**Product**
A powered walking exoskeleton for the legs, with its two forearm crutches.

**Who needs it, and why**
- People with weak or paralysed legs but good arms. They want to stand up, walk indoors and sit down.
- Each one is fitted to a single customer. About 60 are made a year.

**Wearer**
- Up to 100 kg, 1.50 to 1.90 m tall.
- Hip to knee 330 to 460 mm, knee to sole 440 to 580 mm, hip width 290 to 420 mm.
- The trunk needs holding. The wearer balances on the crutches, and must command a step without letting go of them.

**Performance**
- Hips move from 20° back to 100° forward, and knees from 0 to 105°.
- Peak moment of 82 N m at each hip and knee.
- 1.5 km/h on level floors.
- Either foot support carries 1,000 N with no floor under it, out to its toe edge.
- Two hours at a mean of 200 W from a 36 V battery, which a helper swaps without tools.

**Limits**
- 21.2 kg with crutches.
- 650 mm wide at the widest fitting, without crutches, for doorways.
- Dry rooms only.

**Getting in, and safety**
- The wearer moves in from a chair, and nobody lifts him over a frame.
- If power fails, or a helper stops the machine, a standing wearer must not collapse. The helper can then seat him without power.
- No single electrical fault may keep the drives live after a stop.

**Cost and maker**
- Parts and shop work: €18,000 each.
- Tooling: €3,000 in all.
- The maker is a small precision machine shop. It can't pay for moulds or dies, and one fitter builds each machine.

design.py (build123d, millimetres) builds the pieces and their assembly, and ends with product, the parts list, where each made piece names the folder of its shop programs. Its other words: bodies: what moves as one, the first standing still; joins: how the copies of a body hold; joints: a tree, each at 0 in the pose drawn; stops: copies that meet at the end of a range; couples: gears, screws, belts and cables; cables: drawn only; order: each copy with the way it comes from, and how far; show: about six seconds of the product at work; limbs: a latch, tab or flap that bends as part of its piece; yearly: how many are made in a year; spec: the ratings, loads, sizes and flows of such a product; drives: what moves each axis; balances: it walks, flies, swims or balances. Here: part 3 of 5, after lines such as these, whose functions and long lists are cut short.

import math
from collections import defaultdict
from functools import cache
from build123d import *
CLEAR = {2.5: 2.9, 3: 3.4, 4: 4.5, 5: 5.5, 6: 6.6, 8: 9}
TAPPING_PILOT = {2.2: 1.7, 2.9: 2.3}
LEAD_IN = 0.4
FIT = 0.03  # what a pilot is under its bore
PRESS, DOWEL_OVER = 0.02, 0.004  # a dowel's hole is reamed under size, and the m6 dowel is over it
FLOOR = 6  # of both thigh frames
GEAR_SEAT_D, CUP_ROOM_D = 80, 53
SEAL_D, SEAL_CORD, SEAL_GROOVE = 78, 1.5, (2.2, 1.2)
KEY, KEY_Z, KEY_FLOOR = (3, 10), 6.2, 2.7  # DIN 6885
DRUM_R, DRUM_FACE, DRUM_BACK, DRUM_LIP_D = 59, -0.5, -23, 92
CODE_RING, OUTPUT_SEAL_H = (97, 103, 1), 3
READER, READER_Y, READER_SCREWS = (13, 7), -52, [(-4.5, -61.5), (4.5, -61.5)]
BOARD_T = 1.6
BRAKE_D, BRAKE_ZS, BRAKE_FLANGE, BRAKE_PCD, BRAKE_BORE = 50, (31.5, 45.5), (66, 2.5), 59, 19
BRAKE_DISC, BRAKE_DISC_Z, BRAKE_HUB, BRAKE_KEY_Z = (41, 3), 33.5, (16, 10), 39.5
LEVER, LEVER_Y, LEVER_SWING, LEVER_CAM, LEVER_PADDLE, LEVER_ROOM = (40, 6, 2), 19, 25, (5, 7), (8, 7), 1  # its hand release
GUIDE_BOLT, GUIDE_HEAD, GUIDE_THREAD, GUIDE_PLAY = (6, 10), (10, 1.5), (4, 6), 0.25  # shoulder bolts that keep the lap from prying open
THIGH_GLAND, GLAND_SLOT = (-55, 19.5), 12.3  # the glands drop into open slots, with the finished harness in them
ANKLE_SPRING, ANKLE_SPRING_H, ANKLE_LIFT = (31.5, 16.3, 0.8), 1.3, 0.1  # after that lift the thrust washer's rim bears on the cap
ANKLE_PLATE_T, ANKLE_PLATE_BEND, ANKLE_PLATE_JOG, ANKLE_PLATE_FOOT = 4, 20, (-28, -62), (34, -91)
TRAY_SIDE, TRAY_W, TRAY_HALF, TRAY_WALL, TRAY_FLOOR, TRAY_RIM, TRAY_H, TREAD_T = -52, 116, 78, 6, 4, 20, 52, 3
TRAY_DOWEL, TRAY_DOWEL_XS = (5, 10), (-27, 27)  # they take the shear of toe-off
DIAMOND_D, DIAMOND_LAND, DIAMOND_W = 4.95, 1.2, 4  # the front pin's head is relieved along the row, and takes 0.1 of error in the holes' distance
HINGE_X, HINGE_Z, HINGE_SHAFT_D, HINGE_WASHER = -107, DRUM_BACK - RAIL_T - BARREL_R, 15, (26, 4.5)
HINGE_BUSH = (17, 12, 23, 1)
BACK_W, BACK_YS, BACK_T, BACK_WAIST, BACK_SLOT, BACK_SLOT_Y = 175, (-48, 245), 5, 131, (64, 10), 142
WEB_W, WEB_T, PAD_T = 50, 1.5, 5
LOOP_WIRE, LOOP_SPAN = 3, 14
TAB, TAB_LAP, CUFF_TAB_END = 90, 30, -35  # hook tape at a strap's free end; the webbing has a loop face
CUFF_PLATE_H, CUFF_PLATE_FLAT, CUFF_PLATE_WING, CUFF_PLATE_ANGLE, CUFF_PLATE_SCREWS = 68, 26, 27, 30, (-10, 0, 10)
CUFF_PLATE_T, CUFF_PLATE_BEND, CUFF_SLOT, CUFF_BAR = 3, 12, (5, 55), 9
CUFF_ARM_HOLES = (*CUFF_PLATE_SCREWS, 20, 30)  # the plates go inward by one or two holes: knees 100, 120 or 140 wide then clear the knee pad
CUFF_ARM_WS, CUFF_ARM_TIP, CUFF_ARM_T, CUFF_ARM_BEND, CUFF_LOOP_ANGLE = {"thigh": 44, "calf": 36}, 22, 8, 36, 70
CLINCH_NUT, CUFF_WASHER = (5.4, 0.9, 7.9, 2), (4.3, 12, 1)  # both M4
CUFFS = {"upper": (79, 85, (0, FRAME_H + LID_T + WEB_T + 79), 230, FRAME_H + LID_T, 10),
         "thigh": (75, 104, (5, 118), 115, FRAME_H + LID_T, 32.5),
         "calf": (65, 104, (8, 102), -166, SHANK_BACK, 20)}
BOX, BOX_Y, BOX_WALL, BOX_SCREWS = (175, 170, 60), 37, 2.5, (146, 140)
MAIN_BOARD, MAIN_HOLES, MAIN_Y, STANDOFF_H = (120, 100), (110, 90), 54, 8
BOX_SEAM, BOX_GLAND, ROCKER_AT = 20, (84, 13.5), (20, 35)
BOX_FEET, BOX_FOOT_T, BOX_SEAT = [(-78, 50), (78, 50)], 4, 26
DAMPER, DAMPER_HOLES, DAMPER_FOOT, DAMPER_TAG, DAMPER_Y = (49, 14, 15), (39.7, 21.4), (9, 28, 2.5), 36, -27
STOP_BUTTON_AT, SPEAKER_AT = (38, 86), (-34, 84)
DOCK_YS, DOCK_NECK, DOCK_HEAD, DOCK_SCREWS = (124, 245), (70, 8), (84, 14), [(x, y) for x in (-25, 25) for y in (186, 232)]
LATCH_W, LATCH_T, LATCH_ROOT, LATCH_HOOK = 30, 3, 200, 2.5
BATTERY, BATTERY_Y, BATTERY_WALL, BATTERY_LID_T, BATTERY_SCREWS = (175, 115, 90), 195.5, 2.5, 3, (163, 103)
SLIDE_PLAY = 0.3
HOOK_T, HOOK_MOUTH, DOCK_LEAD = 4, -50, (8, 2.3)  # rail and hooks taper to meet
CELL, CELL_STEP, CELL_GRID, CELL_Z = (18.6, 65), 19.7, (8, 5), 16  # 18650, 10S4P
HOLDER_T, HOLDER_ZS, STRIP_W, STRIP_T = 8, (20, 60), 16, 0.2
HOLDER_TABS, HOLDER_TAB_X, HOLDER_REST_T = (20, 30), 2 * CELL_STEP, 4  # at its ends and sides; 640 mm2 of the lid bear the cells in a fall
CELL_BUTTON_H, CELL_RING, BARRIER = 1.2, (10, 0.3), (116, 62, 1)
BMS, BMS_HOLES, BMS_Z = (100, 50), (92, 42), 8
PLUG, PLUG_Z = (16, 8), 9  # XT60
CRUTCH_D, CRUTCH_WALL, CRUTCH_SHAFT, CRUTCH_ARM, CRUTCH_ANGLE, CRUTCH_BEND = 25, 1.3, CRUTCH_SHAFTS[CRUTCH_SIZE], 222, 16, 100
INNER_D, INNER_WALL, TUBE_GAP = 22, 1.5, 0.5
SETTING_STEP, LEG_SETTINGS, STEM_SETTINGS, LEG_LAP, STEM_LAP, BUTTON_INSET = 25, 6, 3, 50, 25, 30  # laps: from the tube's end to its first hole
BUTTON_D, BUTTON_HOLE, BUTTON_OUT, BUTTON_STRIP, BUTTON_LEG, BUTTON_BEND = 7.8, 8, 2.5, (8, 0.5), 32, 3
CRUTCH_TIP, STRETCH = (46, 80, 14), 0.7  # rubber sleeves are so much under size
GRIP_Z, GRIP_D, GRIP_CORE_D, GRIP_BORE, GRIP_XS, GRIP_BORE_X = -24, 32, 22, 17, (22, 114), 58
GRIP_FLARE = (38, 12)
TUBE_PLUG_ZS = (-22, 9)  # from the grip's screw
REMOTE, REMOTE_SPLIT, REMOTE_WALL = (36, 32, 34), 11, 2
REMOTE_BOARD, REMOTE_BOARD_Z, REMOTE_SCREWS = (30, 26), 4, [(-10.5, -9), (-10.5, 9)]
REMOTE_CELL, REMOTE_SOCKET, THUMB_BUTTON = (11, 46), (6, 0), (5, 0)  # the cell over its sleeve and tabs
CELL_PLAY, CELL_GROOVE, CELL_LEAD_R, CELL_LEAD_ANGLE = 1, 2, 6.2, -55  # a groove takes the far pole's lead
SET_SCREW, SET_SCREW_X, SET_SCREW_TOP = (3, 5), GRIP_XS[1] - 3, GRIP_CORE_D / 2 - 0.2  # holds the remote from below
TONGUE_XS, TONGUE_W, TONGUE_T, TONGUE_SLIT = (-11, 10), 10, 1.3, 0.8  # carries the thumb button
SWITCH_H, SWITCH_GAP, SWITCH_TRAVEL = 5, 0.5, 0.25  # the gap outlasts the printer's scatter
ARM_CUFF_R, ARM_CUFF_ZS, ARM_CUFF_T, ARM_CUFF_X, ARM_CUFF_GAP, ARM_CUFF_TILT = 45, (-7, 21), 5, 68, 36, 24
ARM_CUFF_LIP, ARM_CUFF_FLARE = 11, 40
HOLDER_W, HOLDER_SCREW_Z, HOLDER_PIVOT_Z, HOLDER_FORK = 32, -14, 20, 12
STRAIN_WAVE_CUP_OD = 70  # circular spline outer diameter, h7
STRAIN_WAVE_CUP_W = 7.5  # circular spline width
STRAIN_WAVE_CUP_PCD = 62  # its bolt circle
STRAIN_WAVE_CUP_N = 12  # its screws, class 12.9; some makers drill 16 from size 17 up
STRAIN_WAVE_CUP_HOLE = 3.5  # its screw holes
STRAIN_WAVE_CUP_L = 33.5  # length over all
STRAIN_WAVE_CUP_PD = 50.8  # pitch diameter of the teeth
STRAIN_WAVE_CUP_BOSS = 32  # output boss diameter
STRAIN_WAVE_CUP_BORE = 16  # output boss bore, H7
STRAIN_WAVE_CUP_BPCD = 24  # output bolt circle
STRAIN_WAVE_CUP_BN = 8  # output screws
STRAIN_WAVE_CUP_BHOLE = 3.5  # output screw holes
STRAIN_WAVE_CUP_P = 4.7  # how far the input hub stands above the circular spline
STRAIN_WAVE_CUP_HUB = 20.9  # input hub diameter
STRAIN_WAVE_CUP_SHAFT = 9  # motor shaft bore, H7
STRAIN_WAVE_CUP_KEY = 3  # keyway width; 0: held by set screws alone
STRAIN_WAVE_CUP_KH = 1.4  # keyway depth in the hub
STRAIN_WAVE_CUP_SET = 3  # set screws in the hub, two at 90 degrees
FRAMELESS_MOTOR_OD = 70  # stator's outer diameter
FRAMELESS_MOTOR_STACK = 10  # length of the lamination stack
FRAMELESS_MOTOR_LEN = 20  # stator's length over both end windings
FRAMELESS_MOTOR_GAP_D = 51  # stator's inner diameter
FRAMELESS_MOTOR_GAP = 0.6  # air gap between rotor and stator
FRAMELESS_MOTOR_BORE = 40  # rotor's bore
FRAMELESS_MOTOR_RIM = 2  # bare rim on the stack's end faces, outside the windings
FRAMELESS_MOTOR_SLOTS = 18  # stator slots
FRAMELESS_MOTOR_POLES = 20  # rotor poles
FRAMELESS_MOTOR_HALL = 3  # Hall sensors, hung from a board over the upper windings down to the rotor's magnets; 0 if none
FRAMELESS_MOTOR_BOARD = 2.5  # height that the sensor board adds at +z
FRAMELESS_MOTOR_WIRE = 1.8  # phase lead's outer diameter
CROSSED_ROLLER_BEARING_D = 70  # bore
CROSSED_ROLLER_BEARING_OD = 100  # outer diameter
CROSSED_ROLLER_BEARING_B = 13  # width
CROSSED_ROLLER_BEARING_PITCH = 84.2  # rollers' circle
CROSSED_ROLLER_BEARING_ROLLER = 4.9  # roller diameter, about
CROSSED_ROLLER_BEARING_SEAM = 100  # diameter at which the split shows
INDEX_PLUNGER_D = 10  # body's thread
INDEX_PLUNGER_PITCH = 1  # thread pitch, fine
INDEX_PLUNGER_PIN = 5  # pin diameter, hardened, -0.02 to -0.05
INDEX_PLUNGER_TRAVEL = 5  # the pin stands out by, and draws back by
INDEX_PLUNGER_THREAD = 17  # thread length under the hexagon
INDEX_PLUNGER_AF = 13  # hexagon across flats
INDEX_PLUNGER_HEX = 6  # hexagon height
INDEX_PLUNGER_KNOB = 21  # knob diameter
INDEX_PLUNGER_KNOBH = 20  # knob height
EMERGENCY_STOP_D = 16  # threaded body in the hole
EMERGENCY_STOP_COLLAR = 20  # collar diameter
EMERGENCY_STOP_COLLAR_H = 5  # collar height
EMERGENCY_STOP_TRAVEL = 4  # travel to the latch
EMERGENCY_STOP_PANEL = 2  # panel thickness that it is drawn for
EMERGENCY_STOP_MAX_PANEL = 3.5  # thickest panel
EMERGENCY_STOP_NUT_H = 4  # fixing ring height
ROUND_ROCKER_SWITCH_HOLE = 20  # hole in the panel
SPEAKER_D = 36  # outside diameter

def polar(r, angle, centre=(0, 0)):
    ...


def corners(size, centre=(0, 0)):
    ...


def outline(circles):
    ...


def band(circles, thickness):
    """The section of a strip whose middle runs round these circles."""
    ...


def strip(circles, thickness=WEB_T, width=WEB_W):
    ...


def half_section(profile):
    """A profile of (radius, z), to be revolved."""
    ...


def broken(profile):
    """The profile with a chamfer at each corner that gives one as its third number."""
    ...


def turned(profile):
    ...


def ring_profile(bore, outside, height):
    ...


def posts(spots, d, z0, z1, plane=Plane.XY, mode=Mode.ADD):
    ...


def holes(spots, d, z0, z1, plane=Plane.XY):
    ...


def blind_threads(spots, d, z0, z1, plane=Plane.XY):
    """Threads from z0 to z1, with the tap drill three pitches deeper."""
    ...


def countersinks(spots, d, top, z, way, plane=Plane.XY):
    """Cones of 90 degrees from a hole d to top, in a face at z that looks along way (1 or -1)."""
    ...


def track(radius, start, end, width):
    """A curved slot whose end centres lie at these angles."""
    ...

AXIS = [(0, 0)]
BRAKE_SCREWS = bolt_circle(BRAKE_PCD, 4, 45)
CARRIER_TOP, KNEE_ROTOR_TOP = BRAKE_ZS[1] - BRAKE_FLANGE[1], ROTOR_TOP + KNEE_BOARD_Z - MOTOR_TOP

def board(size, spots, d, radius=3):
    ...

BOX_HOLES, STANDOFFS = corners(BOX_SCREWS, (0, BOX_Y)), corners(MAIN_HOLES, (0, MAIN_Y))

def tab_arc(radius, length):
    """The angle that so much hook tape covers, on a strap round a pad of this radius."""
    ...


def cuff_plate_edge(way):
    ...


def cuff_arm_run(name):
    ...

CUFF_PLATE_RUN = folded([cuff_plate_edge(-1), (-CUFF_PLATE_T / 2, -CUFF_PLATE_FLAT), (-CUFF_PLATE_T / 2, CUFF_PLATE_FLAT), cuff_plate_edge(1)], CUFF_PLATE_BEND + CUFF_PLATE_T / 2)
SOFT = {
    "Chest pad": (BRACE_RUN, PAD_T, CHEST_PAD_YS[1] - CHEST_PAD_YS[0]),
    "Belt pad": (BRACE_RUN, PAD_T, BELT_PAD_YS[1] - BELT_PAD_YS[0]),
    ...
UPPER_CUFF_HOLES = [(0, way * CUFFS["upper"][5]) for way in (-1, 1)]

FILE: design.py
def make_calf_cuff_pad():
    return strip(*SOFT["Calf cuff pad"])


def make_thigh_strap():
    return strip(*SOFT["Thigh strap"])


def make_calf_strap():
    return strip(*SOFT["Calf strap"])


def make_thigh_loop_strap():
    return strip(*SOFT["Thigh loop strap"])


def make_calf_loop_strap():
    return strip(*SOFT["Calf loop strap"])


def make_foot_strap():
    return strip(*SOFT["Foot strap"])


def pierced_for_frame(name, d):
    with BuildPart() as piece:
        add(strip(*SOFT[name]))
        holes(UPPER_CUFF_HOLES, d, 0, CUFFS["upper"][0] + 2 * WEB_T, Plane.XZ)
    return piece.part


def make_upper_cuff_pad():
    return pierced_for_frame("Upper cuff pad", CUFF_WASHER[1] + 1)  # the screws' heads lie sunk in it


def make_upper_strap():
    return pierced_for_frame("Upper strap", CLEAR[4])


def make_cuff_plate():
    with BuildPart() as plate:
        add(strip(CUFF_PLATE_RUN, CUFF_PLATE_T, CUFF_PLATE_H))
        for way in (-1, 1):
            along = Vector(polar(1, way * (90 - CUFF_PLATE_ANGLE)))
            with BuildSketch(Plane(Vector(cuff_plate_edge(way)), x_dir=along, z_dir=along.cross(Vector(0, 0, 1)))):
                Rectangle(8, CUFF_PLATE_H + 2)  # rounds the wing's corners
                RectangleRounded(20, CUFF_PLATE_H, 4, align=(Align.MAX, Align.CENTER), mode=Mode.SUBTRACT)
                with Locations((-CUFF_BAR - CUFF_SLOT[0] / 2, 0)):
                    SlotOverall(*CUFF_SLOT[::-1], rotation=90)
            extrude(amount=CUFF_PLATE_T, both=True, mode=Mode.SUBTRACT)
        holes([(y, 0) for y in CUFF_PLATE_SCREWS], CLEAR[3], -CUFF_PLATE_T, 0, Plane.YZ)
        countersinks([(y, 0) for y in CUFF_PLATE_SCREWS], CLEAR[3], SCREW_HEADS["Countersunk"][3][0], 0, 1, Plane.YZ)
    return plate.part


def cuff_arm(name):
    _, _, (_, y), _, face, span = CUFFS[name]
    run, width = cuff_arm_run(name), CUFF_ARM_WS[name]
    (_, bend, _), (rear, tip, _) = run[1:]
    with BuildPart() as arm:
        add(strip(run, CUFF_ARM_T, width))
        with BuildSketch(Plane.YZ.offset(rear)):  # it tapers behind the leg
            Polygon((bend, width / 2), (tip, CUFF_ARM_TIP / 2), (tip, width / 2), align=None)
            mirror(about=Plane.XZ)
        extrude(amount=CUFF_ARM_T, both=True, mode=Mode.SUBTRACT)
        holes([(-span, 0), (span, 0)], CLEAR[4], -face, -face - CUFF_ARM_T, Plane.XZ)
        holes([(y + step, 0) for step in CUFF_ARM_HOLES], 3, -100, 0, Plane.YZ)
    return arm.part


def make_thigh_cuff_arm():
    return cuff_arm("thigh")


def make_calf_cuff_arm():
    return cuff_arm("calf")


# ---- Control box and battery
@cache
def box_shell():
    width, height, depth = BOX
    with BuildPart() as box:
        for wall, mode in ((0, Mode.ADD), (BOX_WALL, Mode.SUBTRACT)):
            with BuildPart(mode=mode) as skin:
                with BuildSketch():
                    with Locations((0, BOX_Y)):
                        RectangleRounded(width - 2 * wall, height - 2 * wall, 25 - wall)
                extrude(amount=depth - wall)
                chamfer(skin.edges().group_by(Axis.Z)[-1], 12 - 0.6 * wall)
        with BuildSketch():  # screw wells, webbed to the corners
            for x, y in BOX_HOLES:
                add(outline([(x, y, 5), (x + math.copysign(3, x), y + math.copysign(3, y - BOX_Y), 5)]))
        extrude(amount=depth - 12)
        posts(BOX_HOLES, 12, 0, depth - 5)
        posts(BOX_HOLES, 11, depth - 5, depth - 2)
        holes(BOX_HOLES, CLEAR[4], 0, depth)
        holes(BOX_HOLES, 8.5, BOX_SEAT, depth)
        posts([SPEAKER_AT], SPEAKER_D + 4, depth - BOX_WALL - 2, depth - BOX_WALL)
        holes([SPEAKER_AT], SPEAKER_D + 0.4, depth - BOX_WALL - 2, depth - BOX_WALL)
        holes([SPEAKER_AT] + [polar(r, a, SPEAKER_AT) for r, step in ((6, 60), (12, 30)) for a in range(0, 360, step)], 3, depth - BOX_WALL, depth)
        holes([STOP_BUTTON_AT], 16.2, depth - BOX_WALL, depth)
        holes([STOP_BUTTON_AT], 26, depth - BOX_WALL, depth - EMERGENCY_STOP_PANEL)
        holes([ROCKER_AT], ROUND_ROCKER_SWITCH_HOLE + 0.1, -width, 0, Plane.YZ)
        holes([ROCKER_AT], 24, 1.2 - width / 2, 0, Plane.YZ)
        holes([(0, DOCK_HEAD[1] + PLUG_Z)], 16, -BOX_Y, -BOX_Y - height, Plane.XZ)  # the battery's leads lie in the seam
    return box.part


def make_control_box():
    """The cover, which comes off while the harnesses and the battery's leads stay plugged in."""
    with BuildPart() as cover:
        add(box_shell())
        split(bisect_by=Plane.XY.offset(BOX_SEAM), keep=Keep.TOP)
    return cover.part


def make_box_base():
    width, height, _ = BOX
    with BuildPart() as base:
        add(box_shell())
        split(bisect_by=Plane.XY.offset(BOX_SEAM), keep=Keep.BOTTOM)
        for inset, rise in ((1, -2), (BOX_WALL + SLIDE_PLAY, 2)):  # a ledge, and on it the lip that centres the cover
            with BuildSketch(Plane.XY.offset(BOX_SEAM)):
                with Locations((0, BOX_Y)):
                    Rectangle(width - 2 * inset, 66)
                    Rectangle(100, height - 2 * inset)
                    Rectangle(width - 2 * BOX_WALL - 4, height - 2 * BOX_WALL - 4, mode=Mode.SUBTRACT)
                    Rectangle(24, height, mode=Mode.SUBTRACT)
            extrude(amount=rise)
        with Locations(*[(way * (width - BOX_WALL) / 2, BOX_GLAND[0], BOX_SEAM / 2) for way in (-1, 1)]):  # the glands clamp these pads, not the cover
            Box(BOX_WALL + 2 * SLIDE_PLAY, 24, BOX_SEAM)
        with BuildSketch(Plane.YZ):
            with Locations((BOX_GLAND[0], BOX_SEAM)):
                SlotCenterToCenter(2 * (BOX_SEAM - BOX_GLAND[1]), GLAND_SLOT, rotation=90)
        extrude(amount=width, both=True, mode=Mode.SUBTRACT)
        with BuildSketch():
            with Locations(*BOX_FEET):
                RectangleRounded(width - 2 * BOX_FEET[1][0] - 1, 14, 1.5)
        extrude(amount=BOX_FOOT_T)
        holes(BOX_FEET, CLEAR[4], 0, BOX_FOOT_T)
    return base.part


BATTERY_FOOT, BATTERY_TOP, BATTERY_FACE = BATTERY_Y - BATTERY[1] / 2, BATTERY_Y + BATTERY[1] / 2, DOCK_HEAD[1] + SLIDE_PLAY


def make_battery_dock():
    (low, high), (run, rise), face = DOCK_YS, DOCK_LEAD, DOCK_HEAD[1]
    with BuildPart() as dock:
        with BuildSketch(Plane.XZ.offset(-low)):  # T rail
            Rectangle(*DOCK_NECK, align=(Align.CENTER, Align.MIN))
            with Locations((0, DOCK_NECK[1])):
                Rectangle(DOCK_HEAD[0], face - DOCK_NECK[1], align=(Align.CENTER, Align.MIN))
        extrude(amount=low - high)
        chamfer(dock.edges().group_by(Axis.Y)[-1].filter_by(Axis.Z), 2)
        with BuildSketch(Plane.YZ):  # the head tapers front and back
            Polygon((high - run, face), (high, face - rise), (high, face), align=None)
            Polygon((high - run, DOCK_NECK[1]), (high, DOCK_NECK[1]), (high, DOCK_NECK[1] + rise), align=None)
        extrude(amount=DOCK_HEAD[0], both=True, mode=Mode.SUBTRACT)
        with Locations((0, high, 0)):
            Box(DOCK_NECK[0] - 4, run, face - rise, align=(Align.CENTER, Align.MAX, Align.MIN))
        with Locations((0, low, 0)):  # ledge that the battery stands on
            Box(60, BATTERY_FOOT - low, 50, align=(Align.CENTER, Align.MIN, Align.MIN))
        with Locations((0, low, BATTERY_FACE + PLUG_Z)):
            Box(PLUG[0] + 0.1, 2 * (BATTERY_FOOT - low), PLUG[1] + 0.1, mode=Mode.SUBTRACT)
        with Locations((0, LATCH_ROOT, 0)):
            Box(LATCH_W + 3, high, face, align=(Align.CENTER, Align.MIN, Align.MIN), mode=Mode.SUBTRACT)
        hook = BATTERY_TOP + SLIDE_PLAY
        with BuildSketch(Plane.YZ):  # latch, with a lead-in and a thumb tab
            Polygon((LATCH_ROOT, face - LATCH_T), (hook + 18, face - LATCH_T), (hook + 18, face), (hook + 8, face), (hook + 1, face + LATCH_HOOK), (hook, face + LATCH_HOOK), (hook, face), (LATCH_ROOT, face), align=None)
        extrude(amount=LATCH_W / 2, both=True)
        holes(DOCK_SCREWS, CLEAR[4], 0, face)
        holes(DOCK_SCREWS, 8.5, 4, face)
    return dock.part


def holder_tabs():
    """Bars across the battery, whose ends are the cell holder's tabs."""
    width, height = (size - 2 * (BATTERY_WALL + SLIDE_PLAY) for size in BATTERY[:2])
    with BuildSketch(mode=Mode.PRIVATE) as tabs:
        Rectangle(width, HOLDER_TABS[0])
        with GridLocations(2 * HOLDER_TAB_X, 0, 2, 1):
            Rectangle(HOLDER_TABS[1], height)
    return tabs.sketch

def make_battery_lid():
    """The battery's front, on z = 0, with the hooks that slide on the dock. They are shut at the top, so it can't go on upside down."""
    neck, head, under = DOCK_NECK[0] / 2 + SLIDE_PLAY, DOCK_HEAD[0] / 2 + SLIDE_PLAY, DOCK_NECK[1] - SLIDE_PLAY - BATTERY_FACE
    (run, rise), end = DOCK_LEAD, DOCK_YS[1] - BATTERY_Y + 1
    with BuildPart() as lid:
        with BuildSketch(Plane.XZ.offset(-HOOK_MOUTH)):
            Polygon((head, 0), (head, under), (neck, under), (neck, under - HOOK_T), (head + HOOK_T, under - HOOK_T), (head + HOOK_T, 0), align=None)
            mirror(about=Plane.YZ)
        extrude(amount=HOOK_MOUTH - end)
        with Locations(*[(way * (neck + head + HOOK_T) / 2, end, 0) for way in (-1, 1)]):
            Box(head + HOOK_T - neck, HOOK_T, HOOK_T - under, align=(Align.CENTER, Align.MIN, Align.MAX))
        with BuildSketch():
            RectangleRounded(*BATTERY[:2], 5)
        extrude(amount=BATTERY_LID_T)
        with BuildSketch(Plane.YZ):  # lead-ins at the hooks' mouths and at the lower edge
            Polygon((HOOK_MOUTH, under), (HOOK_MOUTH, under - rise), (HOOK_MOUTH + run, under), align=None)
            Polygon((-BATTERY[1] / 2, 0), (HOOK_MOUTH - 1, 0), (-BATTERY[1] / 2, BATTERY_LID_T / 2), align=None)
        extrude(amount=head, both=True, mode=Mode.SUBTRACT)
        holes(corners(BATTERY_SCREWS), CLEAR[3], 0, BATTERY_LID_T)
        posts(corners(BMS_HOLES), 7, BATTERY_LID_T, BMS_Z)
        holes(corners(BMS_HOLES), TAPPING_PILOT[2.9], 1, BMS_Z)
        with BuildSketch(Plane.XY.offset(BATTERY_LID_T)):  # walls that bear on the cell holder's tabs
            add(holder_tabs())
            Rectangle(*[size - 2 * (BATTERY_WALL + SLIDE_PLAY + HOLDER_REST_T) for size in BATTERY[:2]], mode=Mode.SUBTRACT)
        extrude(amount=HOLDER_ZS[0] - BATTERY_LID_T)
    return lid.part


def make_battery_case():
    width, height, depth = BATTERY
    with BuildPart() as case:
        for wall, mode in ((0, Mode.ADD), (BATTERY_WALL, Mode.SUBTRACT)):
            with BuildPart(mode=mode) as skin:
                with BuildSketch(Plane.XY.offset(BATTERY_LID_T)):
                    Rectangle(width - 2 * wall, height - 2 * wall)
                extrude(amount=depth - BATTERY_LID_T - wall)
                fillet(skin.edges().group_by(Axis.Z)[-1].filter_by(Axis.X), 18 - wall)
                fillet([e for f in skin.faces().filter_by(Axis.X) for e in f.edges() if e.center().Z > BATTERY_LID_T + 1], 5 - wall)
        posts(corners(BATTERY_SCREWS), 8, BATTERY_LID_T, HOLDER_ZS[1])
        holes(corners(BATTERY_SCREWS), TAPPING_PILOT[2.9], 0, 15)
        with Locations(*[(way * (width / 2 - 4), 0, HOLDER_ZS[1] + HOLDER_T) for way in (-1, 1)]):  # ledges behind the cell holder
            Box(6, 16, depth - HOLDER_ZS[1] - HOLDER_T - 2, align=(Align.CENTER, Align.CENTER, Align.MIN))
        with Locations((0, -height / 2, PLUG_Z)):
            Box(PLUG[0] + 0.1, 2 * BATTERY_WALL, PLUG[1] + 0.1, mode=Mode.SUBTRACT)
    return case.part


def cell_spot(column, row):
    return (column - (CELL_GRID[0] - 1) / 2) * CELL_STEP, (row - (CELL_GRID[1] - 1) / 2) * CELL_STEP


CELLS = [(column, row) for column in range(CELL_GRID[0]) for row in range(CELL_GRID[1])]
HALF_ROW = CELL_GRID[0] // 2
# Ten groups of four cells, in series up the left half and down the right
SERIES = [[(column + half * HALF_ROW, row) for column in range(HALF_ROW)] for half, step in ((0, 1), (1, -1)) for row in range(CELL_GRID[1])[::step]]


def bus_cells(k):
    return sum(SERIES[max(k - 1, 0):k + 1], [])


def middle_of(cells):
    return cell_spot(*[sum(values) / len(values) for values in zip(*cells)])


def bus_middle(k):
    return middle_of(bus_cells(k))


def make_cell_holder():
    with BuildPart() as holder:
        with BuildSketch():
            RectangleRounded(CELL_GRID[0] * CELL_STEP + 2, CELL_GRID[1] * CELL_STEP + 2, CELL_STEP / 2 + 1)
            add(holder_tabs())
            with Locations(*[cell_spot(*cell) for cell in CELLS]):
                Circle(CELL[0] / 2 + 0.05, mode=Mode.SUBTRACT)
        extrude(amount=HOLDER_T)
    return holder.part


def make_barrier_sheet():
    """Covers the bus strips where they face the protection board."""
    with BuildPart() as sheet:
        with BuildSketch():
            RectangleRounded(*BARRIER[:2], 5)
        extrude(amount=BARRIER[2])
    return sheet.part


# ---- Crutch
TUBE_FOOT, TUBE_ARM = CRUTCH_SHAFT + CRUTCH_TIP[2] - CRUTCH_TIP[1] - TUBE_GAP, CRUTCH_ARM + 2 * HOLDER_SCREW_Z - TUBE_GAP  # the tube ends at tip and cuff holder
LEG_HOLES = [LEG_LAP + k * SETTING_STEP - TUBE_FOOT for k in range(LEG_SETTINGS)]
STEM_HOLES = [TUBE_ARM - STEM_LAP - k * SETTING_STEP for k in range(STEM_SETTINGS)]
LEG_END, STEM_END = -CRUTCH_SHAFT - LEG_HOLES[-1], STEM_HOLES[-1] - CRUTCH_ARM  # from their buttons
ARM_TILT = Rot(0, -CRUTCH_ANGLE, 0)
TUBE_PLUG_R = CRUTCH_D / 2 - CRUTCH_WALL - SLIDE_PLAY / 2
TUBE_PLUG_PROFILE = broken([(0, TUBE_PLUG_ZS[0]), (TUBE_PLUG_R, TUBE_PLUG_ZS[0]), (TUBE_PLUG_R, TUBE_PLUG_ZS[1], 2 * LEAD_IN), (0, TUBE_PLUG_ZS[1])])
GRIP_CORE_PROFILE = broken([(0, 7), (15, 7), (15, GRIP_XS[0]), (GRIP_CORE_D / 2, GRIP_XS[0]), (GRIP_CORE_D / 2, GRIP_XS[1], LEAD_IN), (0, GRIP_XS[1])])
GRIP_THREAD = 30
CELL_FOOT = GRIP_BORE_X - GRIP_XS[1] - REMOTE[0] / 2  # the grip's floor, from the remote's middle


def make_crutch_tube():
    with BuildPart() as tube:
        with BuildLine(Plane.XZ):
            FilletPolyline((0, -TUBE_FOOT), (0, 0), polar(TUBE_ARM, 90 + CRUTCH_ANGLE), radius=CRUTCH_BEND)
        with BuildSketch(Plane.XY.offset(-TUBE_FOOT)):
            Circle(CRUTCH_D / 2)
            Circle(CRUTCH_D / 2 - CRUTCH_WALL, mode=Mode.SUBTRACT)
        sweep()
        holes([(0, GRIP_Z)], CLEAR[6], -CRUTCH_D, CRUTCH_D, Plane.YZ)
        holes([(0, z) for z in LEG_HOLES], BUTTON_HOLE, -CRUTCH_D, 0, Plane.YZ)
        holes([(0, z) for z in STEM_HOLES], BUTTON_HOLE, -CRUTCH_D, 0, Plane(ARM_TILT * Plane.YZ.location))
    return tube.part


def inner_tube(end, bolts=()):
    """Z points into the crutch's tube, from the hole of the snap button."""
    with BuildPart() as tube:
        with BuildSketch(Plane.XY.offset(end)):
            Circle(INNER_D / 2)
            Circle(INNER_D / 2 - INNER_WALL, mode=Mode.SUBTRACT)
        extrude(amount=BUTTON_INSET - end)
        chamfer(tube.edges().filter_by(GeomType.CIRCLE).group_by(SortBy.RADIUS)[-1], LEAD_IN)
        holes(AXIS, BUTTON_HOLE, -INNER_D, 0, Plane.YZ)
        for z in bolts:
            holes([(0, z)], CLEAR[5], -INNER_D, INNER_D, Plane.XZ)
    return tube.part


def make_crutch_leg():
    return inner_tube(LEG_END)


def make_cuff_stem():
    return inner_tube(STEM_END, [STEM_END - HOLDER_SCREW_Z])


def make_tube_plug():
    """Keeps the grip's screw from crushing the tube."""
    with BuildPart() as plug:
        revolve(half_section(TUBE_PLUG_PROFILE), Axis.Z)
        holes(AXIS, CLEAR[6], -CRUTCH_D, CRUTCH_D, Plane.YZ)
    return plug.part


def make_grip_core():
    """Along Z from the middle of the crutch's tube, which lies along X."""
    with BuildPart() as core:
        revolve(half_section(GRIP_CORE_PROFILE), Axis.Z)
        holes(AXIS, GRIP_BORE, GRIP_BORE_X, GRIP_XS[1])
        blind_threads(AXIS, 6, 0, GRIP_THREAD)
        holes(AXIS, CRUTCH_D, -GRIP_D, GRIP_D, Plane.YZ)  # saddle
        holes([(0, SET_SCREW_X)], SET_SCREW[0], 0, GRIP_D, Plane.YZ)
    return core.part


def remote_head():
    with BuildPart() as head:
        Box(*REMOTE)
        fillet(head.edges(), 6)
        with BuildPart(mode=Mode.SUBTRACT) as room:
            Box(*[size - 2 * REMOTE_WALL for size in REMOTE])
            fillet(room.edges(), 6 - REMOTE_WALL)
    return head.part


def make_remote_housing():
    """Its stem holds the cell and slides into the grip's core."""
    back, floor = -REMOTE[0] / 2, -REMOTE[2] / 2
    end = CELL_FOOT + 1
    with BuildPart() as housing:
        add(remote_head())
        split(bisect_by=Plane.XY.offset(REMOTE_SPLIT), keep=Keep.BOTTOM)
        posts(AXIS, GRIP_BORE - SLIDE_PLAY, end, back + 1, Plane.YZ)
        chamfer(housing.edges().group_by(Axis.X)[0], LEAD_IN)
        holes(AXIS, REMOTE_CELL[0] + CELL_PLAY, end, CELL_FOOT + REMOTE_CELL[1] + CELL_PLAY, Plane.YZ)
        with BuildSketch(Plane.YZ.offset(end)):  # way for the leads and their plug
            Circle(3.5)
            SlotCenterPoint(polar(CELL_LEAD_R / 2, CELL_LEAD_ANGLE), polar(CELL_LEAD_R, CELL_LEAD_ANGLE), CELL_GROOVE)
        extrude(amount=back + REMOTE_WALL - end, mode=Mode.SUBTRACT)
        holes([(back - GRIP_XS[1] + SET_SCREW_X, 0)], SET_SCREW[0] + 0.2, floor, SET_SCREW[1] - SET_SCREW_TOP)
        posts(REMOTE_SCREWS, 7.5, floor + 1, REMOTE_BOARD_Z)
        holes(REMOTE_SCREWS, 2.5, floor, REMOTE_BOARD_Z)
        holes(REMOTE_SCREWS, 5, floor, REMOTE_BOARD_Z - 2)
    return housing.part


def make_remote_lid():
    top = REMOTE[2] / 2
    with BuildPart() as lid:
        add(remote_head())
        split(bisect_by=Plane.XY.offset(REMOTE_SPLIT), keep=Keep.TOP)
        root, tip = TONGUE_XS
        with Locations((root, 0, top)):  # a slit frees the thumb button's tongue
            Box(tip - root + TONGUE_SLIT, TONGUE_W + 2 * TONGUE_SLIT, REMOTE_WALL, align=(Align.MIN, Align.CENTER, Align.MAX), mode=Mode.SUBTRACT)
            Box(tip - root, TONGUE_W, TONGUE_T, align=(Align.MIN, Align.CENTER, Align.MAX))
        posts([THUMB_BUTTON], 9, top, top + 2)
        fillet(lid.edges().group_by(Axis.Z)[-1], 1.2)
        posts([THUMB_BUTTON], 3, REMOTE_BOARD_Z + BOARD_T + SWITCH_H + SWITCH_GAP, top - 1)
        posts(REMOTE_SCREWS, 5, REMOTE_BOARD_Z + BOARD_T, top - 1)
        holes(REMOTE_SCREWS, TAPPING_PILOT[2.2], 0, top - 3)
    return lid.part


def make_cuff_holder():
    """On the stem's upper end, which lies at z = 0."""
    with BuildPart() as holder:
        with BuildSketch(Plane.XY.offset(2 * HOLDER_SCREW_Z)):
            RectangleRounded(32, HOLDER_W, 10)
        extrude(amount=4 - 2 * HOLDER_SCREW_Z)
        with BuildSketch(Plane.XZ):
            add(outline([(0, HOLDER_PIVOT_Z, 8), (0, 0, 6)]))
        extrude(amount=HOLDER_W / 2, both=True)
        with Locations((0, 0, 4)):
            Box(40, HOLDER_FORK, 40, align=(Align.CENTER, Align.CENTER, Align.MIN), mode=Mode.SUBTRACT)
        holes(AXIS, INNER_D + SLIDE_PLAY, 2 * HOLDER_SCREW_Z, 0)
        holes([(0, HOLDER_SCREW_Z), (0, HOLDER_PIVOT_Z)], CLEAR[5], -HOLDER_W, HOLDER_W, Plane.XZ)
    return holder.part


def make_forearm_cuff():
    with BuildPart() as cuff:
        with BuildSketch(Plane.XY.offset(ARM_CUFF_ZS[0])):
            with Locations((ARM_CUFF_X, 0)):
                add(track(ARM_CUFF_R + ARM_CUFF_T / 2, ARM_CUFF_GAP / 2, 360 - ARM_CUFF_GAP / 2, ARM_CUFF_T))
            for way in (-1, 1):  # flared lips
                root = polar(ARM_CUFF_R + ARM_CUFF_T / 2, way * ARM_CUFF_GAP / 2, (ARM_CUFF_X, 0))
                add(outline([(*root, ARM_CUFF_T / 2 - 0.1), (*polar(ARM_CUFF_LIP, way * ARM_CUFF_FLARE, root), 2)]))
        extrude(amount=ARM_CUFF_ZS[1] - ARM_CUFF_ZS[0])
        with BuildSketch(Plane.XZ):
            add(outline([(0, 0, 9), (ARM_CUFF_X - ARM_CUFF_R - 2.5, -4, 2), (ARM_CUFF_X - ARM_CUFF_R - 2.5, 18, 2)]))
        extrude(amount=HOLDER_FORK / 2, both=True)
        holes(AXIS, CLEAR[5], -HOLDER_W, HOLDER_W, Plane.XZ)
    return cuff.part


# ---- Standard parts and bought units
SCREW_HEADS = {"Cap": {3: (5.5, 3), 4: (7, 4), 5: (8.5, 5), 6: (10, 6)}, "Button": {2.5: (4.7, 1.4), 3: (5.7, 1.65), 4: (7.6, 2.2), 5: (9.5, 2.75), 6: (10.5, 3.3), 8: (14, 4.4)},
               "Countersunk": {3: (6.72, 0), 5: (11.2, 0), 6: (13.44, 0)}, "Tapping": {2.2: (4.2, 1.8), 2.9: (5.5, 2.4)}}


def make_screw(kind, d, length):
    across, high = SCREW_HEADS[kind][d]
    r, rim = d / 2, across / 2
    head = {"Cap": [(r, 0), (rim, 0), (rim, 0.9 * high), (0.9 * rim, high)], "Countersunk": [(r, r - rim), (rim, 0)]}.get(kind, [(r, 0), (rim, 0), (rim, 0.15 * high), (0.9 * rim, 0.4 * high), (0.42 * rim, high)])
    with BuildPart() as screw:
        revolve(half_section([(0, -length), (0.8 * r, -length), (r, 0.2 * r - length), *head, (0, high)]), Axis.Z)
        with BuildSketch(Plane.XY.offset(high)):
            RegularPolygon((0.4 if kind == "Cap" else 0.3) * d, 6, major_radius=False)
        extrude(amount=-0.35 * d, mode=Mode.SUBTRACT)
    return screw.part


def make_dowel(d, length):
    r = (d + DOWEL_OVER) / 2
    return turned(broken([(0, 0), (r, 0, d / 10), (r, length, d / 10), (0, length)]))


def make_diamond_pin():
    r, land, waist = DIAMOND_D / 2, DIAMOND_LAND / 2, DIAMOND_W / 2
    with BuildPart() as pin:
        with BuildSketch(Plane.XY.offset(TRAY_WALL)):
            Polygon((waist, 0), (land, r), (-land, r), (-waist, 0), (-land, -r), (land, -r), align=None)
        extrude(amount=ANKLE_PLATE_T)
        add(turned(broken([(0, 0), (r, 0), (r, TRAY_DOWEL[1], LEAD_IN), (0, TRAY_DOWEL[1])])), mode=Mode.INTERSECT)
        add(make_dowel(TRAY_DOWEL[0], TRAY_WALL))
    return pin.part


def make_ring(bore, outside, height):
    return turned(ring_profile(bore, outside, height))


def make_nut(d, flats, height):
    with BuildPart() as nut:
        with BuildSketch():
            RegularPolygon(flats / 2, 6, major_radius=False)
            Circle(d / 2, mode=Mode.SUBTRACT)
        extrude(amount=height)
    return nut.part


def make_standoff():
    with BuildPart() as standoff:
        add(make_nut(3, 5.5, STANDOFF_H))
        posts(AXIS, 3, -BACK_T, 2)
    return standoff.part


def make_o_ring():
    with BuildPart() as ring:
        Torus((SEAL_D + SEAL_CORD) / 2, SEAL_CORD / 2)
    return ring.part


def make_clinch_nut():
    shank, sunk, body, high = CLINCH_NUT
    return turned([(2, -sunk), (shank / 2, -sunk), (shank / 2, 0), (body / 2, 0), (body / 2, high), (2, high)])


def make_lock_nut():
    with BuildPart() as nut:
        add(make_nut(5, 8, 4.7))
        revolve(half_section([(2.5, 4.7), (3.75, 4.7), (3.2, 6.2), (2.5, 6.2)]), Axis.Z)
    return nut.part


def make_read_head():
    with BuildPart() as head:
        with Locations((0, READER_Y, 0)):
            Box(*READER, FLOOR, align=(Align.CENTER, Align.CENTER, Align.MIN))
        with Locations((0, READER_Y + READER[1] / 2, FLOOR)):
            Box(15, 16, 2, align=(Align.CENTER, Align.MAX, Align.MIN))
        holes(READER_SCREWS, CLEAR[2.5], FLOOR, FLOOR + 2)
    return head.part


def make_hinge_bush():
    outside, length, flange, thickness = HINGE_BUSH
    return turned([(HINGE_SHAFT_D / 2, thickness), (flange / 2, thickness), (flange / 2, 0), (outside / 2, 0), (outside / 2, thickness - length), (HINGE_SHAFT_D / 2, thickness - length)])


def make_disc_spring():
    """DIN 2093 C 31.5, 1.85 high when free, as fitted at half its travel."""
    outside, bore, thickness = ANKLE_SPRING
    return turned([(outside / 2, 0), (outside / 2, thickness), (bore / 2, ANKLE_SPRING_H), (bore / 2, ANKLE_SPRING_H - thickness)])


def make_shoulder_bolt():
    (d, length), (head, high), (thread, tail) = GUIDE_BOLT, GUIDE_HEAD, GUIDE_THREAD
    with BuildPart() as bolt:
        revolve(half_section(broken([(0, -length - tail), (thread / 2, -length - tail, LEAD_IN), (thread / 2, -length), ((d - FIT) / 2, -length), ((d - FIT) / 2, 0),
                                     (head / 2, 0), (head / 2, high, LEAD_IN), (0, high)])), Axis.Z)
        with BuildSketch(Plane.XY.offset(high)):
            RegularPolygon(d / 4, 6, major_radius=False)
        extrude(amount=-high, mode=Mode.SUBTRACT)
    return bolt.part


def make_output_seal():
    """A rubber-covered steel ring; its lip is drawn free, 0.2 under the gear housing's size."""
    bore, outside = GEAR_SEAT_D / 2, DRUM_LIP_D / 2
    return turned([(outside, 0), (outside, OUTPUT_SEAL_H), (bore + 1, OUTPUT_SEAL_H), (bore - 0.1, 1), (bore + 0.9, 0.6), (bore + 1.8, 2), (outside - 1.2, 2), (outside - 1.2, 0)])


def make_knee_brake():
    """Friction plate, armature and coil as one, with room for the disc."""
    (low, high), bore, room, gap = BRAKE_ZS, BRAKE_BORE / 2, BRAKE_DISC[0] / 2 + 1, BRAKE_DISC_Z + BRAKE_DISC[1] + 0.1
    with BuildPart() as brake:
        revolve(half_section(broken([(bore, low), (BRAKE_D / 2, low, LEAD_IN), (BRAKE_D / 2, CARRIER_TOP), (BRAKE_FLANGE[0] / 2, CARRIER_TOP), (BRAKE_FLANGE[0] / 2, high), (bore, high),
                                     (bore, gap), (room, gap), (room, BRAKE_DISC_Z), (bore, BRAKE_DISC_Z)])), Axis.Z)
        holes(BRAKE_SCREWS, CLEAR[3], CARRIER_TOP, high)
        holes([(0, LEVER_Y)], LEVER_CAM[0], high - LEVER_CAM[1], high)
    return brake.part


def make_brake_lever():
    """Its cam lifts the armature off the disc, and rests past centre at both ends of its swing."""
    (length, width, thickness), low = LEVER, BRAKE_ZS[1]
    with BuildPart() as lever:
        with BuildSketch(Plane.XY.offset(low)):
            Circle(LEVER_CAM[0])
            Rectangle(width, length, align=(Align.CENTER, Align.MIN))
        extrude(amount=thickness)
        with Locations((0, length, low + thickness)):
            Box(width, *LEVER_PADDLE, align=(Align.CENTER, Align.MAX, Align.MAX))
        fillet(lever.edges().filter_by(Axis.Z).group_by(Axis.Y)[-1], width / 3)
        posts(AXIS, LEVER_CAM[0] - FIT, low - LEVER_CAM[1], low)
    return lever.part


def make_brake_disc():
    with BuildPart() as disc:
        for d, height in (BRAKE_DISC, BRAKE_HUB):
            posts(AXIS, d, BRAKE_DISC_Z, BRAKE_DISC_Z + height)
        with BuildSketch():
            Circle(STRAIN_WAVE_CUP_SHAFT / 2)
            Rectangle(KEY[0], STRAIN_WAVE_CUP_SHAFT / 2 + STRAIN_WAVE_CUP_KH, align=(Align.CENTER, Align.MIN))
        extrude(amount=BRAKE_ZS[1], mode=Mode.SUBTRACT)
    return disc.part


def make_damping_resistor():
    spots = corners(DAMPER_HOLES)[::3]
    with BuildPart() as resistor:
        Box(*DAMPER, align=(Align.CENTER, Align.CENTER, Align.MIN))
        with Locations(*[(x, math.copysign(DAMPER_FOOT[1] / 4, y)) for x, y in spots]):
            Box(DAMPER_FOOT[0], DAMPER_FOOT[1] / 2, DAMPER_FOOT[2], align=(Align.CENTER, Align.CENTER, Align.MIN))
        posts([(0, DAMPER[2] / 2)], 3, -DAMPER_TAG, DAMPER_TAG, Plane.YZ)
        holes(spots, 3.2, 0, DAMPER_FOOT[2])
    return resistor.part


def make_hook_tab(radius):
    """As it lies on a strap round a pad of this radius, anticlockwise from the X axis."""
    with BuildPart() as tab:
        with BuildSketch(Plane.XZ):
            with Locations((radius + 1.5 * WEB_T, 0)):
                Rectangle(WEB_T, WEB_W)
        revolve(axis=Axis.Z, revolution_arc=tab_arc(radius, TAB))
    return tab.part


def make_front_tab():
    with BuildPart() as tab:
        Box(WEB_T, TAB, WEB_W)
    return tab.part


def make_gland():
    with BuildPart() as gland:
        revolve(half_section([(3.5, -8), (6, -8), (6, 5.5), (8.3, 5.5), (8.3, 16), (6, 22), (3.5, 22)]), Axis.Z)
        add(make_nut(10, 15, 3.5))
    return gland.part


def make_strap_loop():
    with BuildPart() as loop:
        with BuildLine(Plane.YZ):
            FilletPolyline(*[(i * LOOP_SPAN / 2, j * (WEB_W / 2 + 2.4)) for i, j in ((1, 1), (-1, 1), (-1, -1), (1, -1))], radius=2.2, close=True)
        with BuildSketch():
            with Locations((0, LOOP_SPAN / 2)):
                Circle(LOOP_WIRE / 2)
        sweep()
    return loop.part


def make_cell(d, length):
    return turned(broken([(0, 0), (d / 2, 0, 0.4), (d / 2, length - CELL_BUTTON_H, 0.4), (0.18 * d, length - CELL_BUTTON_H), (0.18 * d, length), (0, length)]))


def make_insulating_rings():
    """They cover the cans' shoulders round the plus poles of one group."""
    bore, thickness = CELL_RING
    with BuildPart() as rings:
        with BuildSketch():
            Rectangle((HALF_ROW - 1) * CELL_STEP, CELL[0] / 2)
            with GridLocations(CELL_STEP, 0, HALF_ROW, 1):
                Circle(CELL[0] / 2)
                Circle(bore / 2, mode=Mode.SUBTRACT)
        extrude(amount=thickness)
    return rings.part


def make_bus_strip(columns, lines):
    with BuildPart() as bus:
        with BuildSketch():
            RectangleRounded((columns - 1) * CELL_STEP + STRIP_W, (lines - 1) * CELL_STEP + STRIP_W, 6)
        extrude(amount=STRIP_T)
    return bus.part


def make_protection_board():
    with BuildPart() as module:
        add(board(BMS, corners(BMS_HOLES), 3.2))
        Box(BMS[0] - 20, BMS[1] - 10, 5, align=(Align.CENTER, Align.CENTER, Align.MIN))
    return module.part


PLUG_PINS = [(-3.6, 0), (3.6, 0)]


def make_dock_plug():
    with BuildPart() as plug:
        Box(*PLUG, 12, align=(Align.CENTER, Align.CENTER, Align.MAX))
        posts(PLUG_PINS, 3.5, 0, 7)
    return plug.part


def make_battery_socket():
    with BuildPart() as socket:
        Box(*PLUG, 12, align=(Align.CENTER, Align.CENTER, Align.MIN))
        holes(PLUG_PINS, 3.6, 0, 8)
    return socket.part


def make_set_screw(d, length):
    with BuildPart() as screw:
        revolve(half_section(broken([(0, -length), (d / 2, -length, d / 6), (d / 2, 0, d / 10), (0, 0)])), Axis.Z)
        with BuildSketch():
            RegularPolygon(d / 4, 6, major_radius=False)
        extrude(amount=-0.6 * d, mode=Mode.SUBTRACT)
    return screw.part


def make_grip():
    with BuildPart() as grip:
        posts(AXIS, GRIP_D, *GRIP_XS)
        with Locations((0, 0, GRIP_XS[0])):
            Cone(GRIP_FLARE[0] / 2, GRIP_D / 2, GRIP_FLARE[1], align=(Align.CENTER, Align.CENTER, Align.MIN))
        holes(AXIS, GRIP_CORE_D - STRETCH, *GRIP_XS)
        holes([(0, SET_SCREW_X)], CLEAR[SET_SCREW[0]], 0, GRIP_D, Plane.YZ)
    return grip.part


def make_snap_button():
    """A hairpin spring whose legs press into the inner tube's wall; the button on one leg points along -X."""
    width, thickness = BUTTON_STRIP
    x = math.sqrt((INNER_D / 2 - INNER_WALL) ** 2 - (width / 2) ** 2) - thickness / 2 + 0.2
    with BuildPart() as button:
        with BuildSketch(Plane.XZ):
            add(band([(-x, width, 0), (BUTTON_BEND - x, -width, BUTTON_BEND), (0, -BUTTON_LEG, BUTTON_BEND), (x - BUTTON_BEND, -width, BUTTON_BEND), (x, width, 0)], thickness))
        extrude(amount=width / 2, both=True)
        posts(AXIS, BUTTON_D, -x, -CRUTCH_D / 2 - BUTTON_OUT, Plane.YZ)
        fillet(button.edges().group_by(Axis.X)[0], 2)
    return button.part


def make_crutch_tip():
    across, high, sole = CRUTCH_TIP
    bore = (INNER_D - STRETCH) / 2
    return turned(broken([(0, 0), (across / 2, 0), (across / 2, 20, 2), (17, 20), (17, 25), (across / 2, 25, 2), (19, high, 3), (bore, high), (bore, sole), (0, sole)]))  # the foot flexes at its groove


def make_strain_wave_cup_circular_spline():
    with BuildPart() as ring:
        Cylinder(STRAIN_WAVE_CUP_OD / 2, STRAIN_WAVE_CUP_W, align=(Align.CENTER, Align.CENTER, Align.MIN))
        chamfer(ring.edges().filter_by(GeomType.CIRCLE), 0.01 * STRAIN_WAVE_CUP_OD)
        Hole(0.501 * STRAIN_WAVE_CUP_PD)  # the fine teeth (0.2 to 1 mm high) are drawn as smooth faces
        with PolarLocations(STRAIN_WAVE_CUP_PCD / 2, STRAIN_WAVE_CUP_N):
            Hole(STRAIN_WAVE_CUP_HOLE / 2)
    return ring.part


def make_strain_wave_cup_flexspline():
    r, t = 0.4965 * STRAIN_WAVE_CUP_PD, 0.012 * STRAIN_WAVE_CUP_PD  # outside radius and wall of the cup
    low, b = STRAIN_WAVE_CUP_P + STRAIN_WAVE_CUP_W - STRAIN_WAVE_CUP_L, STRAIN_WAVE_CUP_BOSS / 2
    with BuildPart() as cup:
        with BuildSketch(Plane.XZ):
            with BuildLine():
                Polyline((0, low), (b, low), (b, low + t / 2), (r - 4 * t, low + t / 2), (r - t / 2, low + 4 * t), (r - t / 2, -t), (r, 0), (r, STRAIN_WAVE_CUP_W),
                         (r - 1.5 * t, STRAIN_WAVE_CUP_W), (r - 1.5 * t, -t), (r - 1.5 * t, low + 4.5 * t), (r - 4.5 * t, low + 1.5 * t), (b, low + 1.5 * t), (b, low + 7 * t), (0, low + 7 * t), close=True)
            make_face()
        revolve(axis=Axis.Z)
        Hole(STRAIN_WAVE_CUP_BORE / 2)
        with PolarLocations(STRAIN_WAVE_CUP_BPCD / 2, STRAIN_WAVE_CUP_BN):
            Hole(STRAIN_WAVE_CUP_BHOLE / 2)
    return cup.part


def make_strain_wave_cup_wave_generator():
    ball, mid = 0.07 * STRAIN_WAVE_CUP_PD, 0.41 * STRAIN_WAVE_CUP_PD  # balls of the thin bearing and their circle; its ellipse (a few tenths) isn't drawn
    up = (Align.CENTER, Align.CENTER, Align.MAX)
    with BuildPart() as plug:
        with Locations((0, 0, STRAIN_WAVE_CUP_W - 0.3)):
            Cylinder(0.475 * STRAIN_WAVE_CUP_PD, STRAIN_WAVE_CUP_W - 0.3, align=up)
        with BuildSketch(Plane.XY.offset(STRAIN_WAVE_CUP_W)):  # gap between the races, where the balls show
            Circle(mid + 0.4 * ball)
            Circle(mid - 0.4 * ball, mode=Mode.SUBTRACT)
        extrude(amount=-STRAIN_WAVE_CUP_W / 2, mode=Mode.SUBTRACT)
        with Locations((0, 0, STRAIN_WAVE_CUP_W / 2)):
            with PolarLocations(mid, 23):
                Sphere(ball / 2)
        with Locations((0, 0, STRAIN_WAVE_CUP_W + STRAIN_WAVE_CUP_P)):
            Cylinder(STRAIN_WAVE_CUP_HUB / 2, STRAIN_WAVE_CUP_W + STRAIN_WAVE_CUP_P, align=up)
            Hole(STRAIN_WAVE_CUP_SHAFT / 2)
            if STRAIN_WAVE_CUP_KEY:
                with Locations((0, STRAIN_WAVE_CUP_SHAFT / 4 + STRAIN_WAVE_CUP_KH / 2, 0)):
                    Box(STRAIN_WAVE_CUP_KEY, STRAIN_WAVE_CUP_SHAFT / 2 + STRAIN_WAVE_CUP_KH, 3 * (STRAIN_WAVE_CUP_W + STRAIN_WAVE_CUP_P), mode=Mode.SUBTRACT)
        with Locations(Location((0, -STRAIN_WAVE_CUP_HUB / 4, STRAIN_WAVE_CUP_W + STRAIN_WAVE_CUP_P / 2), (90, 0, 0)), Location((STRAIN_WAVE_CUP_HUB / 4, 0, STRAIN_WAVE_CUP_W + STRAIN_WAVE_CUP_P / 2), (0, 90, 0))):
            Cylinder(STRAIN_WAVE_CUP_SET / 2, STRAIN_WAVE_CUP_HUB / 2, mode=Mode.SUBTRACT)
    return plug.part


def make_frameless_motor_stack():
    with BuildPart() as stack:
        with Locations((0, 0, FRAMELESS_MOTOR_STACK / 2)):
            Cylinder(FRAMELESS_MOTOR_OD / 2, FRAMELESS_MOTOR_STACK)
            Cylinder(FRAMELESS_MOTOR_GAP_D / 2, FRAMELESS_MOTOR_STACK, mode=Mode.SUBTRACT)
        with Locations((0, 0, FRAMELESS_MOTOR_STACK / 2)):
            with PolarLocations(FRAMELESS_MOTOR_GAP_D / 2, FRAMELESS_MOTOR_SLOTS):
                Box(2.4, 1.2, FRAMELESS_MOTOR_STACK, mode=Mode.SUBTRACT)  # slot mouths between the teeth
    return stack.part


def make_frameless_motor_windings():
    tall = (FRAMELESS_MOTOR_LEN - FRAMELESS_MOTOR_STACK) / 2
    outer, inner = FRAMELESS_MOTOR_OD / 2 - FRAMELESS_MOTOR_RIM, FRAMELESS_MOTOR_GAP_D / 2 + 1.3
    with BuildPart() as windings:
        for z in (-tall / 2, FRAMELESS_MOTOR_STACK + tall / 2):
            with Locations((0, 0, z)):
                Cylinder(outer, tall)
                Cylinder(inner, tall, mode=Mode.SUBTRACT)
        ends = windings.edges().filter_by(GeomType.CIRCLE).group_by(Axis.Z)
        chamfer(ends[0] + ends[-1], tall * 0.3)
        for z in (-tall, FRAMELESS_MOTOR_STACK + tall):
            with Locations((0, 0, z)):
                with PolarLocations((outer + inner) / 2, FRAMELESS_MOTOR_SLOTS):
                    Box(outer - inner + 2, 0.5 + FRAMELESS_MOTOR_OD / 150, tall * 1.5, mode=Mode.SUBTRACT)  # between the coils
    return windings.part


def make_frameless_motor_rotor():
    outer = FRAMELESS_MOTOR_GAP_D / 2 - FRAMELESS_MOTOR_GAP
    with BuildPart() as rotor:
        with Locations((0, 0, FRAMELESS_MOTOR_STACK / 2)):
            Cylinder(outer, FRAMELESS_MOTOR_STACK + 4)  # the magnets stand 2 mm out at each end
            Cylinder(FRAMELESS_MOTOR_BORE / 2, FRAMELESS_MOTOR_STACK + 4, mode=Mode.SUBTRACT)
            with PolarLocations(outer, FRAMELESS_MOTOR_POLES):
                Box((outer - FRAMELESS_MOTOR_BORE / 2) * 1.1, 0.5, FRAMELESS_MOTOR_STACK + 4, mode=Mode.SUBTRACT)  # between the magnets
    return rotor.part


def make_frameless_motor_leads():
    top = (FRAMELESS_MOTOR_LEN + FRAMELESS_MOTOR_STACK) / 2
    mid = (FRAMELESS_MOTOR_OD / 2 - FRAMELESS_MOTOR_RIM + FRAMELESS_MOTOR_GAP_D / 2 + 1.3) / 2
    with BuildPart() as leads:
        for k in (-1, 0, 1):  # three phases; their first 2 mm
            with Locations(Location((0, 0, 0), (0, 0, 180 + (k + 0.5) * 360 / FRAMELESS_MOTOR_SLOTS)) * Location((mid, 0, top + 1))):
                Cylinder(FRAMELESS_MOTOR_WIRE / 2, 2)
        if FRAMELESS_MOTOR_HALL:
            with BuildPart(mode=Mode.ADD):
                with Locations((0, 0, top + 0.6)):
                    Cylinder(mid + 2, 1.2)
                    Cylinder(FRAMELESS_MOTOR_GAP_D / 2 + 0.4, 1.2, mode=Mode.SUBTRACT)
                    Box(FRAMELESS_MOTOR_OD, FRAMELESS_MOTOR_OD, 9, align=(Align.MAX, Align.CENTER, Align.CENTER), mode=Mode.SUBTRACT)
                for k in (-1, 0, 1):  # the sensors reach down beside the magnets' ends, 120 electrical degrees apart
                    with Locations(Location((0, 0, 0), (0, 0, k * 240 / FRAMELESS_MOTOR_POLES)) * Location((FRAMELESS_MOTOR_GAP_D / 2 + 0.65, 0, FRAMELESS_MOTOR_STACK + 0.2))):
                        Box(1, 2.8, top + 0.8 - FRAMELESS_MOTOR_STACK, align=(Align.CENTER, Align.CENTER, Align.MIN))
                for k in (-2, -1, 0, 1, 2):
                    with Locations((mid, k * 1.4, top + FRAMELESS_MOTOR_BOARD / 2)):
                        Box(1.2, 1.2, FRAMELESS_MOTOR_BOARD)  # pads of the five thin sensor leads
    return leads.part

def make_crossed_roller_bearing_outer_ring():
    p, h, c = CROSSED_ROLLER_BEARING_PITCH / 2, CROSSED_ROLLER_BEARING_ROLLER * 0.707, CROSSED_ROLLER_BEARING_B / 2
    with BuildPart() as ring:
        with BuildSketch(Plane.XZ):
            with BuildLine():  # the V is the rollers' track
                Polyline((p + 0.25, 0), (CROSSED_ROLLER_BEARING_OD / 2, 0), (CROSSED_ROLLER_BEARING_OD / 2, CROSSED_ROLLER_BEARING_B), (p + 0.25, CROSSED_ROLLER_BEARING_B), (p + 0.25, c + h), (p + 0.25 + h, c), (p + 0.25, c - h), close=True)
            make_face()
        revolve(axis=Axis.Z)
        chamfer(ring.edges().filter_by(GeomType.CIRCLE).group_by(SortBy.RADIUS)[-1], CROSSED_ROLLER_BEARING_B * 0.05)
        with BuildSketch(Plane.XZ):  # the seam, if this is the split ring
            with Locations((CROSSED_ROLLER_BEARING_SEAM / 2, c)):
                Rectangle(0.8, CROSSED_ROLLER_BEARING_B * 0.04)
        revolve(axis=Axis.Z, mode=Mode.SUBTRACT)
    return ring.part


def make_crossed_roller_bearing_inner_ring():
    p, h, c = CROSSED_ROLLER_BEARING_PITCH / 2, CROSSED_ROLLER_BEARING_ROLLER * 0.707, CROSSED_ROLLER_BEARING_B / 2
    with BuildPart() as ring:
        with BuildSketch(Plane.XZ):
            with BuildLine():  # the row of crossed rollers is drawn as one ridge on this ring
                Polyline((CROSSED_ROLLER_BEARING_D / 2, 0), (p - 0.25, 0), (p - 0.25, c - h), (p, c - h), (p + h, c), (p, c + h), (p - 0.25, c + h), (p - 0.25, CROSSED_ROLLER_BEARING_B), (CROSSED_ROLLER_BEARING_D / 2, CROSSED_ROLLER_BEARING_B), close=True)
            make_face()
        revolve(axis=Axis.Z)
        chamfer(ring.edges().filter_by(GeomType.CIRCLE).group_by(SortBy.RADIUS)[0], CROSSED_ROLLER_BEARING_B * 0.05)
        with BuildSketch(Plane.XZ):  # the seam, if this is the split ring
            with Locations((CROSSED_ROLLER_BEARING_SEAM / 2, c)):
                Rectangle(0.8, CROSSED_ROLLER_BEARING_B * 0.04)
        revolve(axis=Axis.Z, mode=Mode.SUBTRACT)
    return ring.part


def make_index_plunger_body():
    with BuildPart() as body:
        Cylinder(INDEX_PLUNGER_D / 2, INDEX_PLUNGER_THREAD, align=(Align.CENTER, Align.CENTER, Align.MAX))
        chamfer(body.edges().group_by(Axis.Z)[0], 0.6 * INDEX_PLUNGER_PITCH)
        with BuildSketch():
            RegularPolygon(INDEX_PLUNGER_AF / 2, 6, major_radius=False)
        extrude(amount=INDEX_PLUNGER_HEX)
        Cylinder(INDEX_PLUNGER_PIN / 2 + 0.03, 4 * INDEX_PLUNGER_THREAD, mode=Mode.SUBTRACT)
    return body.part


def make_index_plunger_plunger():
    low, r = INDEX_PLUNGER_HEX + 0.3, INDEX_PLUNGER_KNOB / 2  # the knob's underside
    with BuildPart() as plunger:
        with Locations((0, 0, -INDEX_PLUNGER_THREAD - INDEX_PLUNGER_TRAVEL)):
            Cylinder(INDEX_PLUNGER_PIN / 2, INDEX_PLUNGER_THREAD + INDEX_PLUNGER_TRAVEL + low + 1, align=(Align.CENTER, Align.CENTER, Align.MIN))
        chamfer(plunger.edges().group_by(Axis.Z)[0], 0.08 * INDEX_PLUNGER_PIN)
        with BuildSketch(Plane.XZ):
            with BuildLine():
                neck = Spline((0.62 * r, low), (0.94 * r, low + 0.55 * INDEX_PLUNGER_KNOBH), tangents=((-0.1, 1), (1, 0.9)))
                rim = ThreePointArc(neck @ 1, (r, low + 0.65 * INDEX_PLUNGER_KNOBH), (0.93 * r, low + 0.76 * INDEX_PLUNGER_KNOBH))
                crown = Spline(rim @ 1, (0, low + INDEX_PLUNGER_KNOBH), tangents=((-0.6, 0.5), (-1, 0)))
                Polyline(crown @ 1, (0, low), neck @ 0)
            make_face()
        revolve(axis=Axis.Z)
    return plunger.part


def make_emergency_stop_body():
    with BuildPart() as body:
        Cylinder(EMERGENCY_STOP_COLLAR / 2, EMERGENCY_STOP_COLLAR_H, align=(Align.CENTER, Align.CENTER, Align.MIN))
        fillet(body.edges().group_by(Axis.Z)[-1], 1.2)
        Cylinder(EMERGENCY_STOP_D / 2, EMERGENCY_STOP_MAX_PANEL + EMERGENCY_STOP_NUT_H + 2, rotation=(180, 0, 0), align=(Align.CENTER, Align.CENTER, Align.MIN))
        with Locations((0, 0, EMERGENCY_STOP_COLLAR_H)):
            Cylinder(0.41 * EMERGENCY_STOP_D + 0.15, 2 * EMERGENCY_STOP_TRAVEL + 2, mode=Mode.SUBTRACT)  # the head's stem slides here
    return body.part
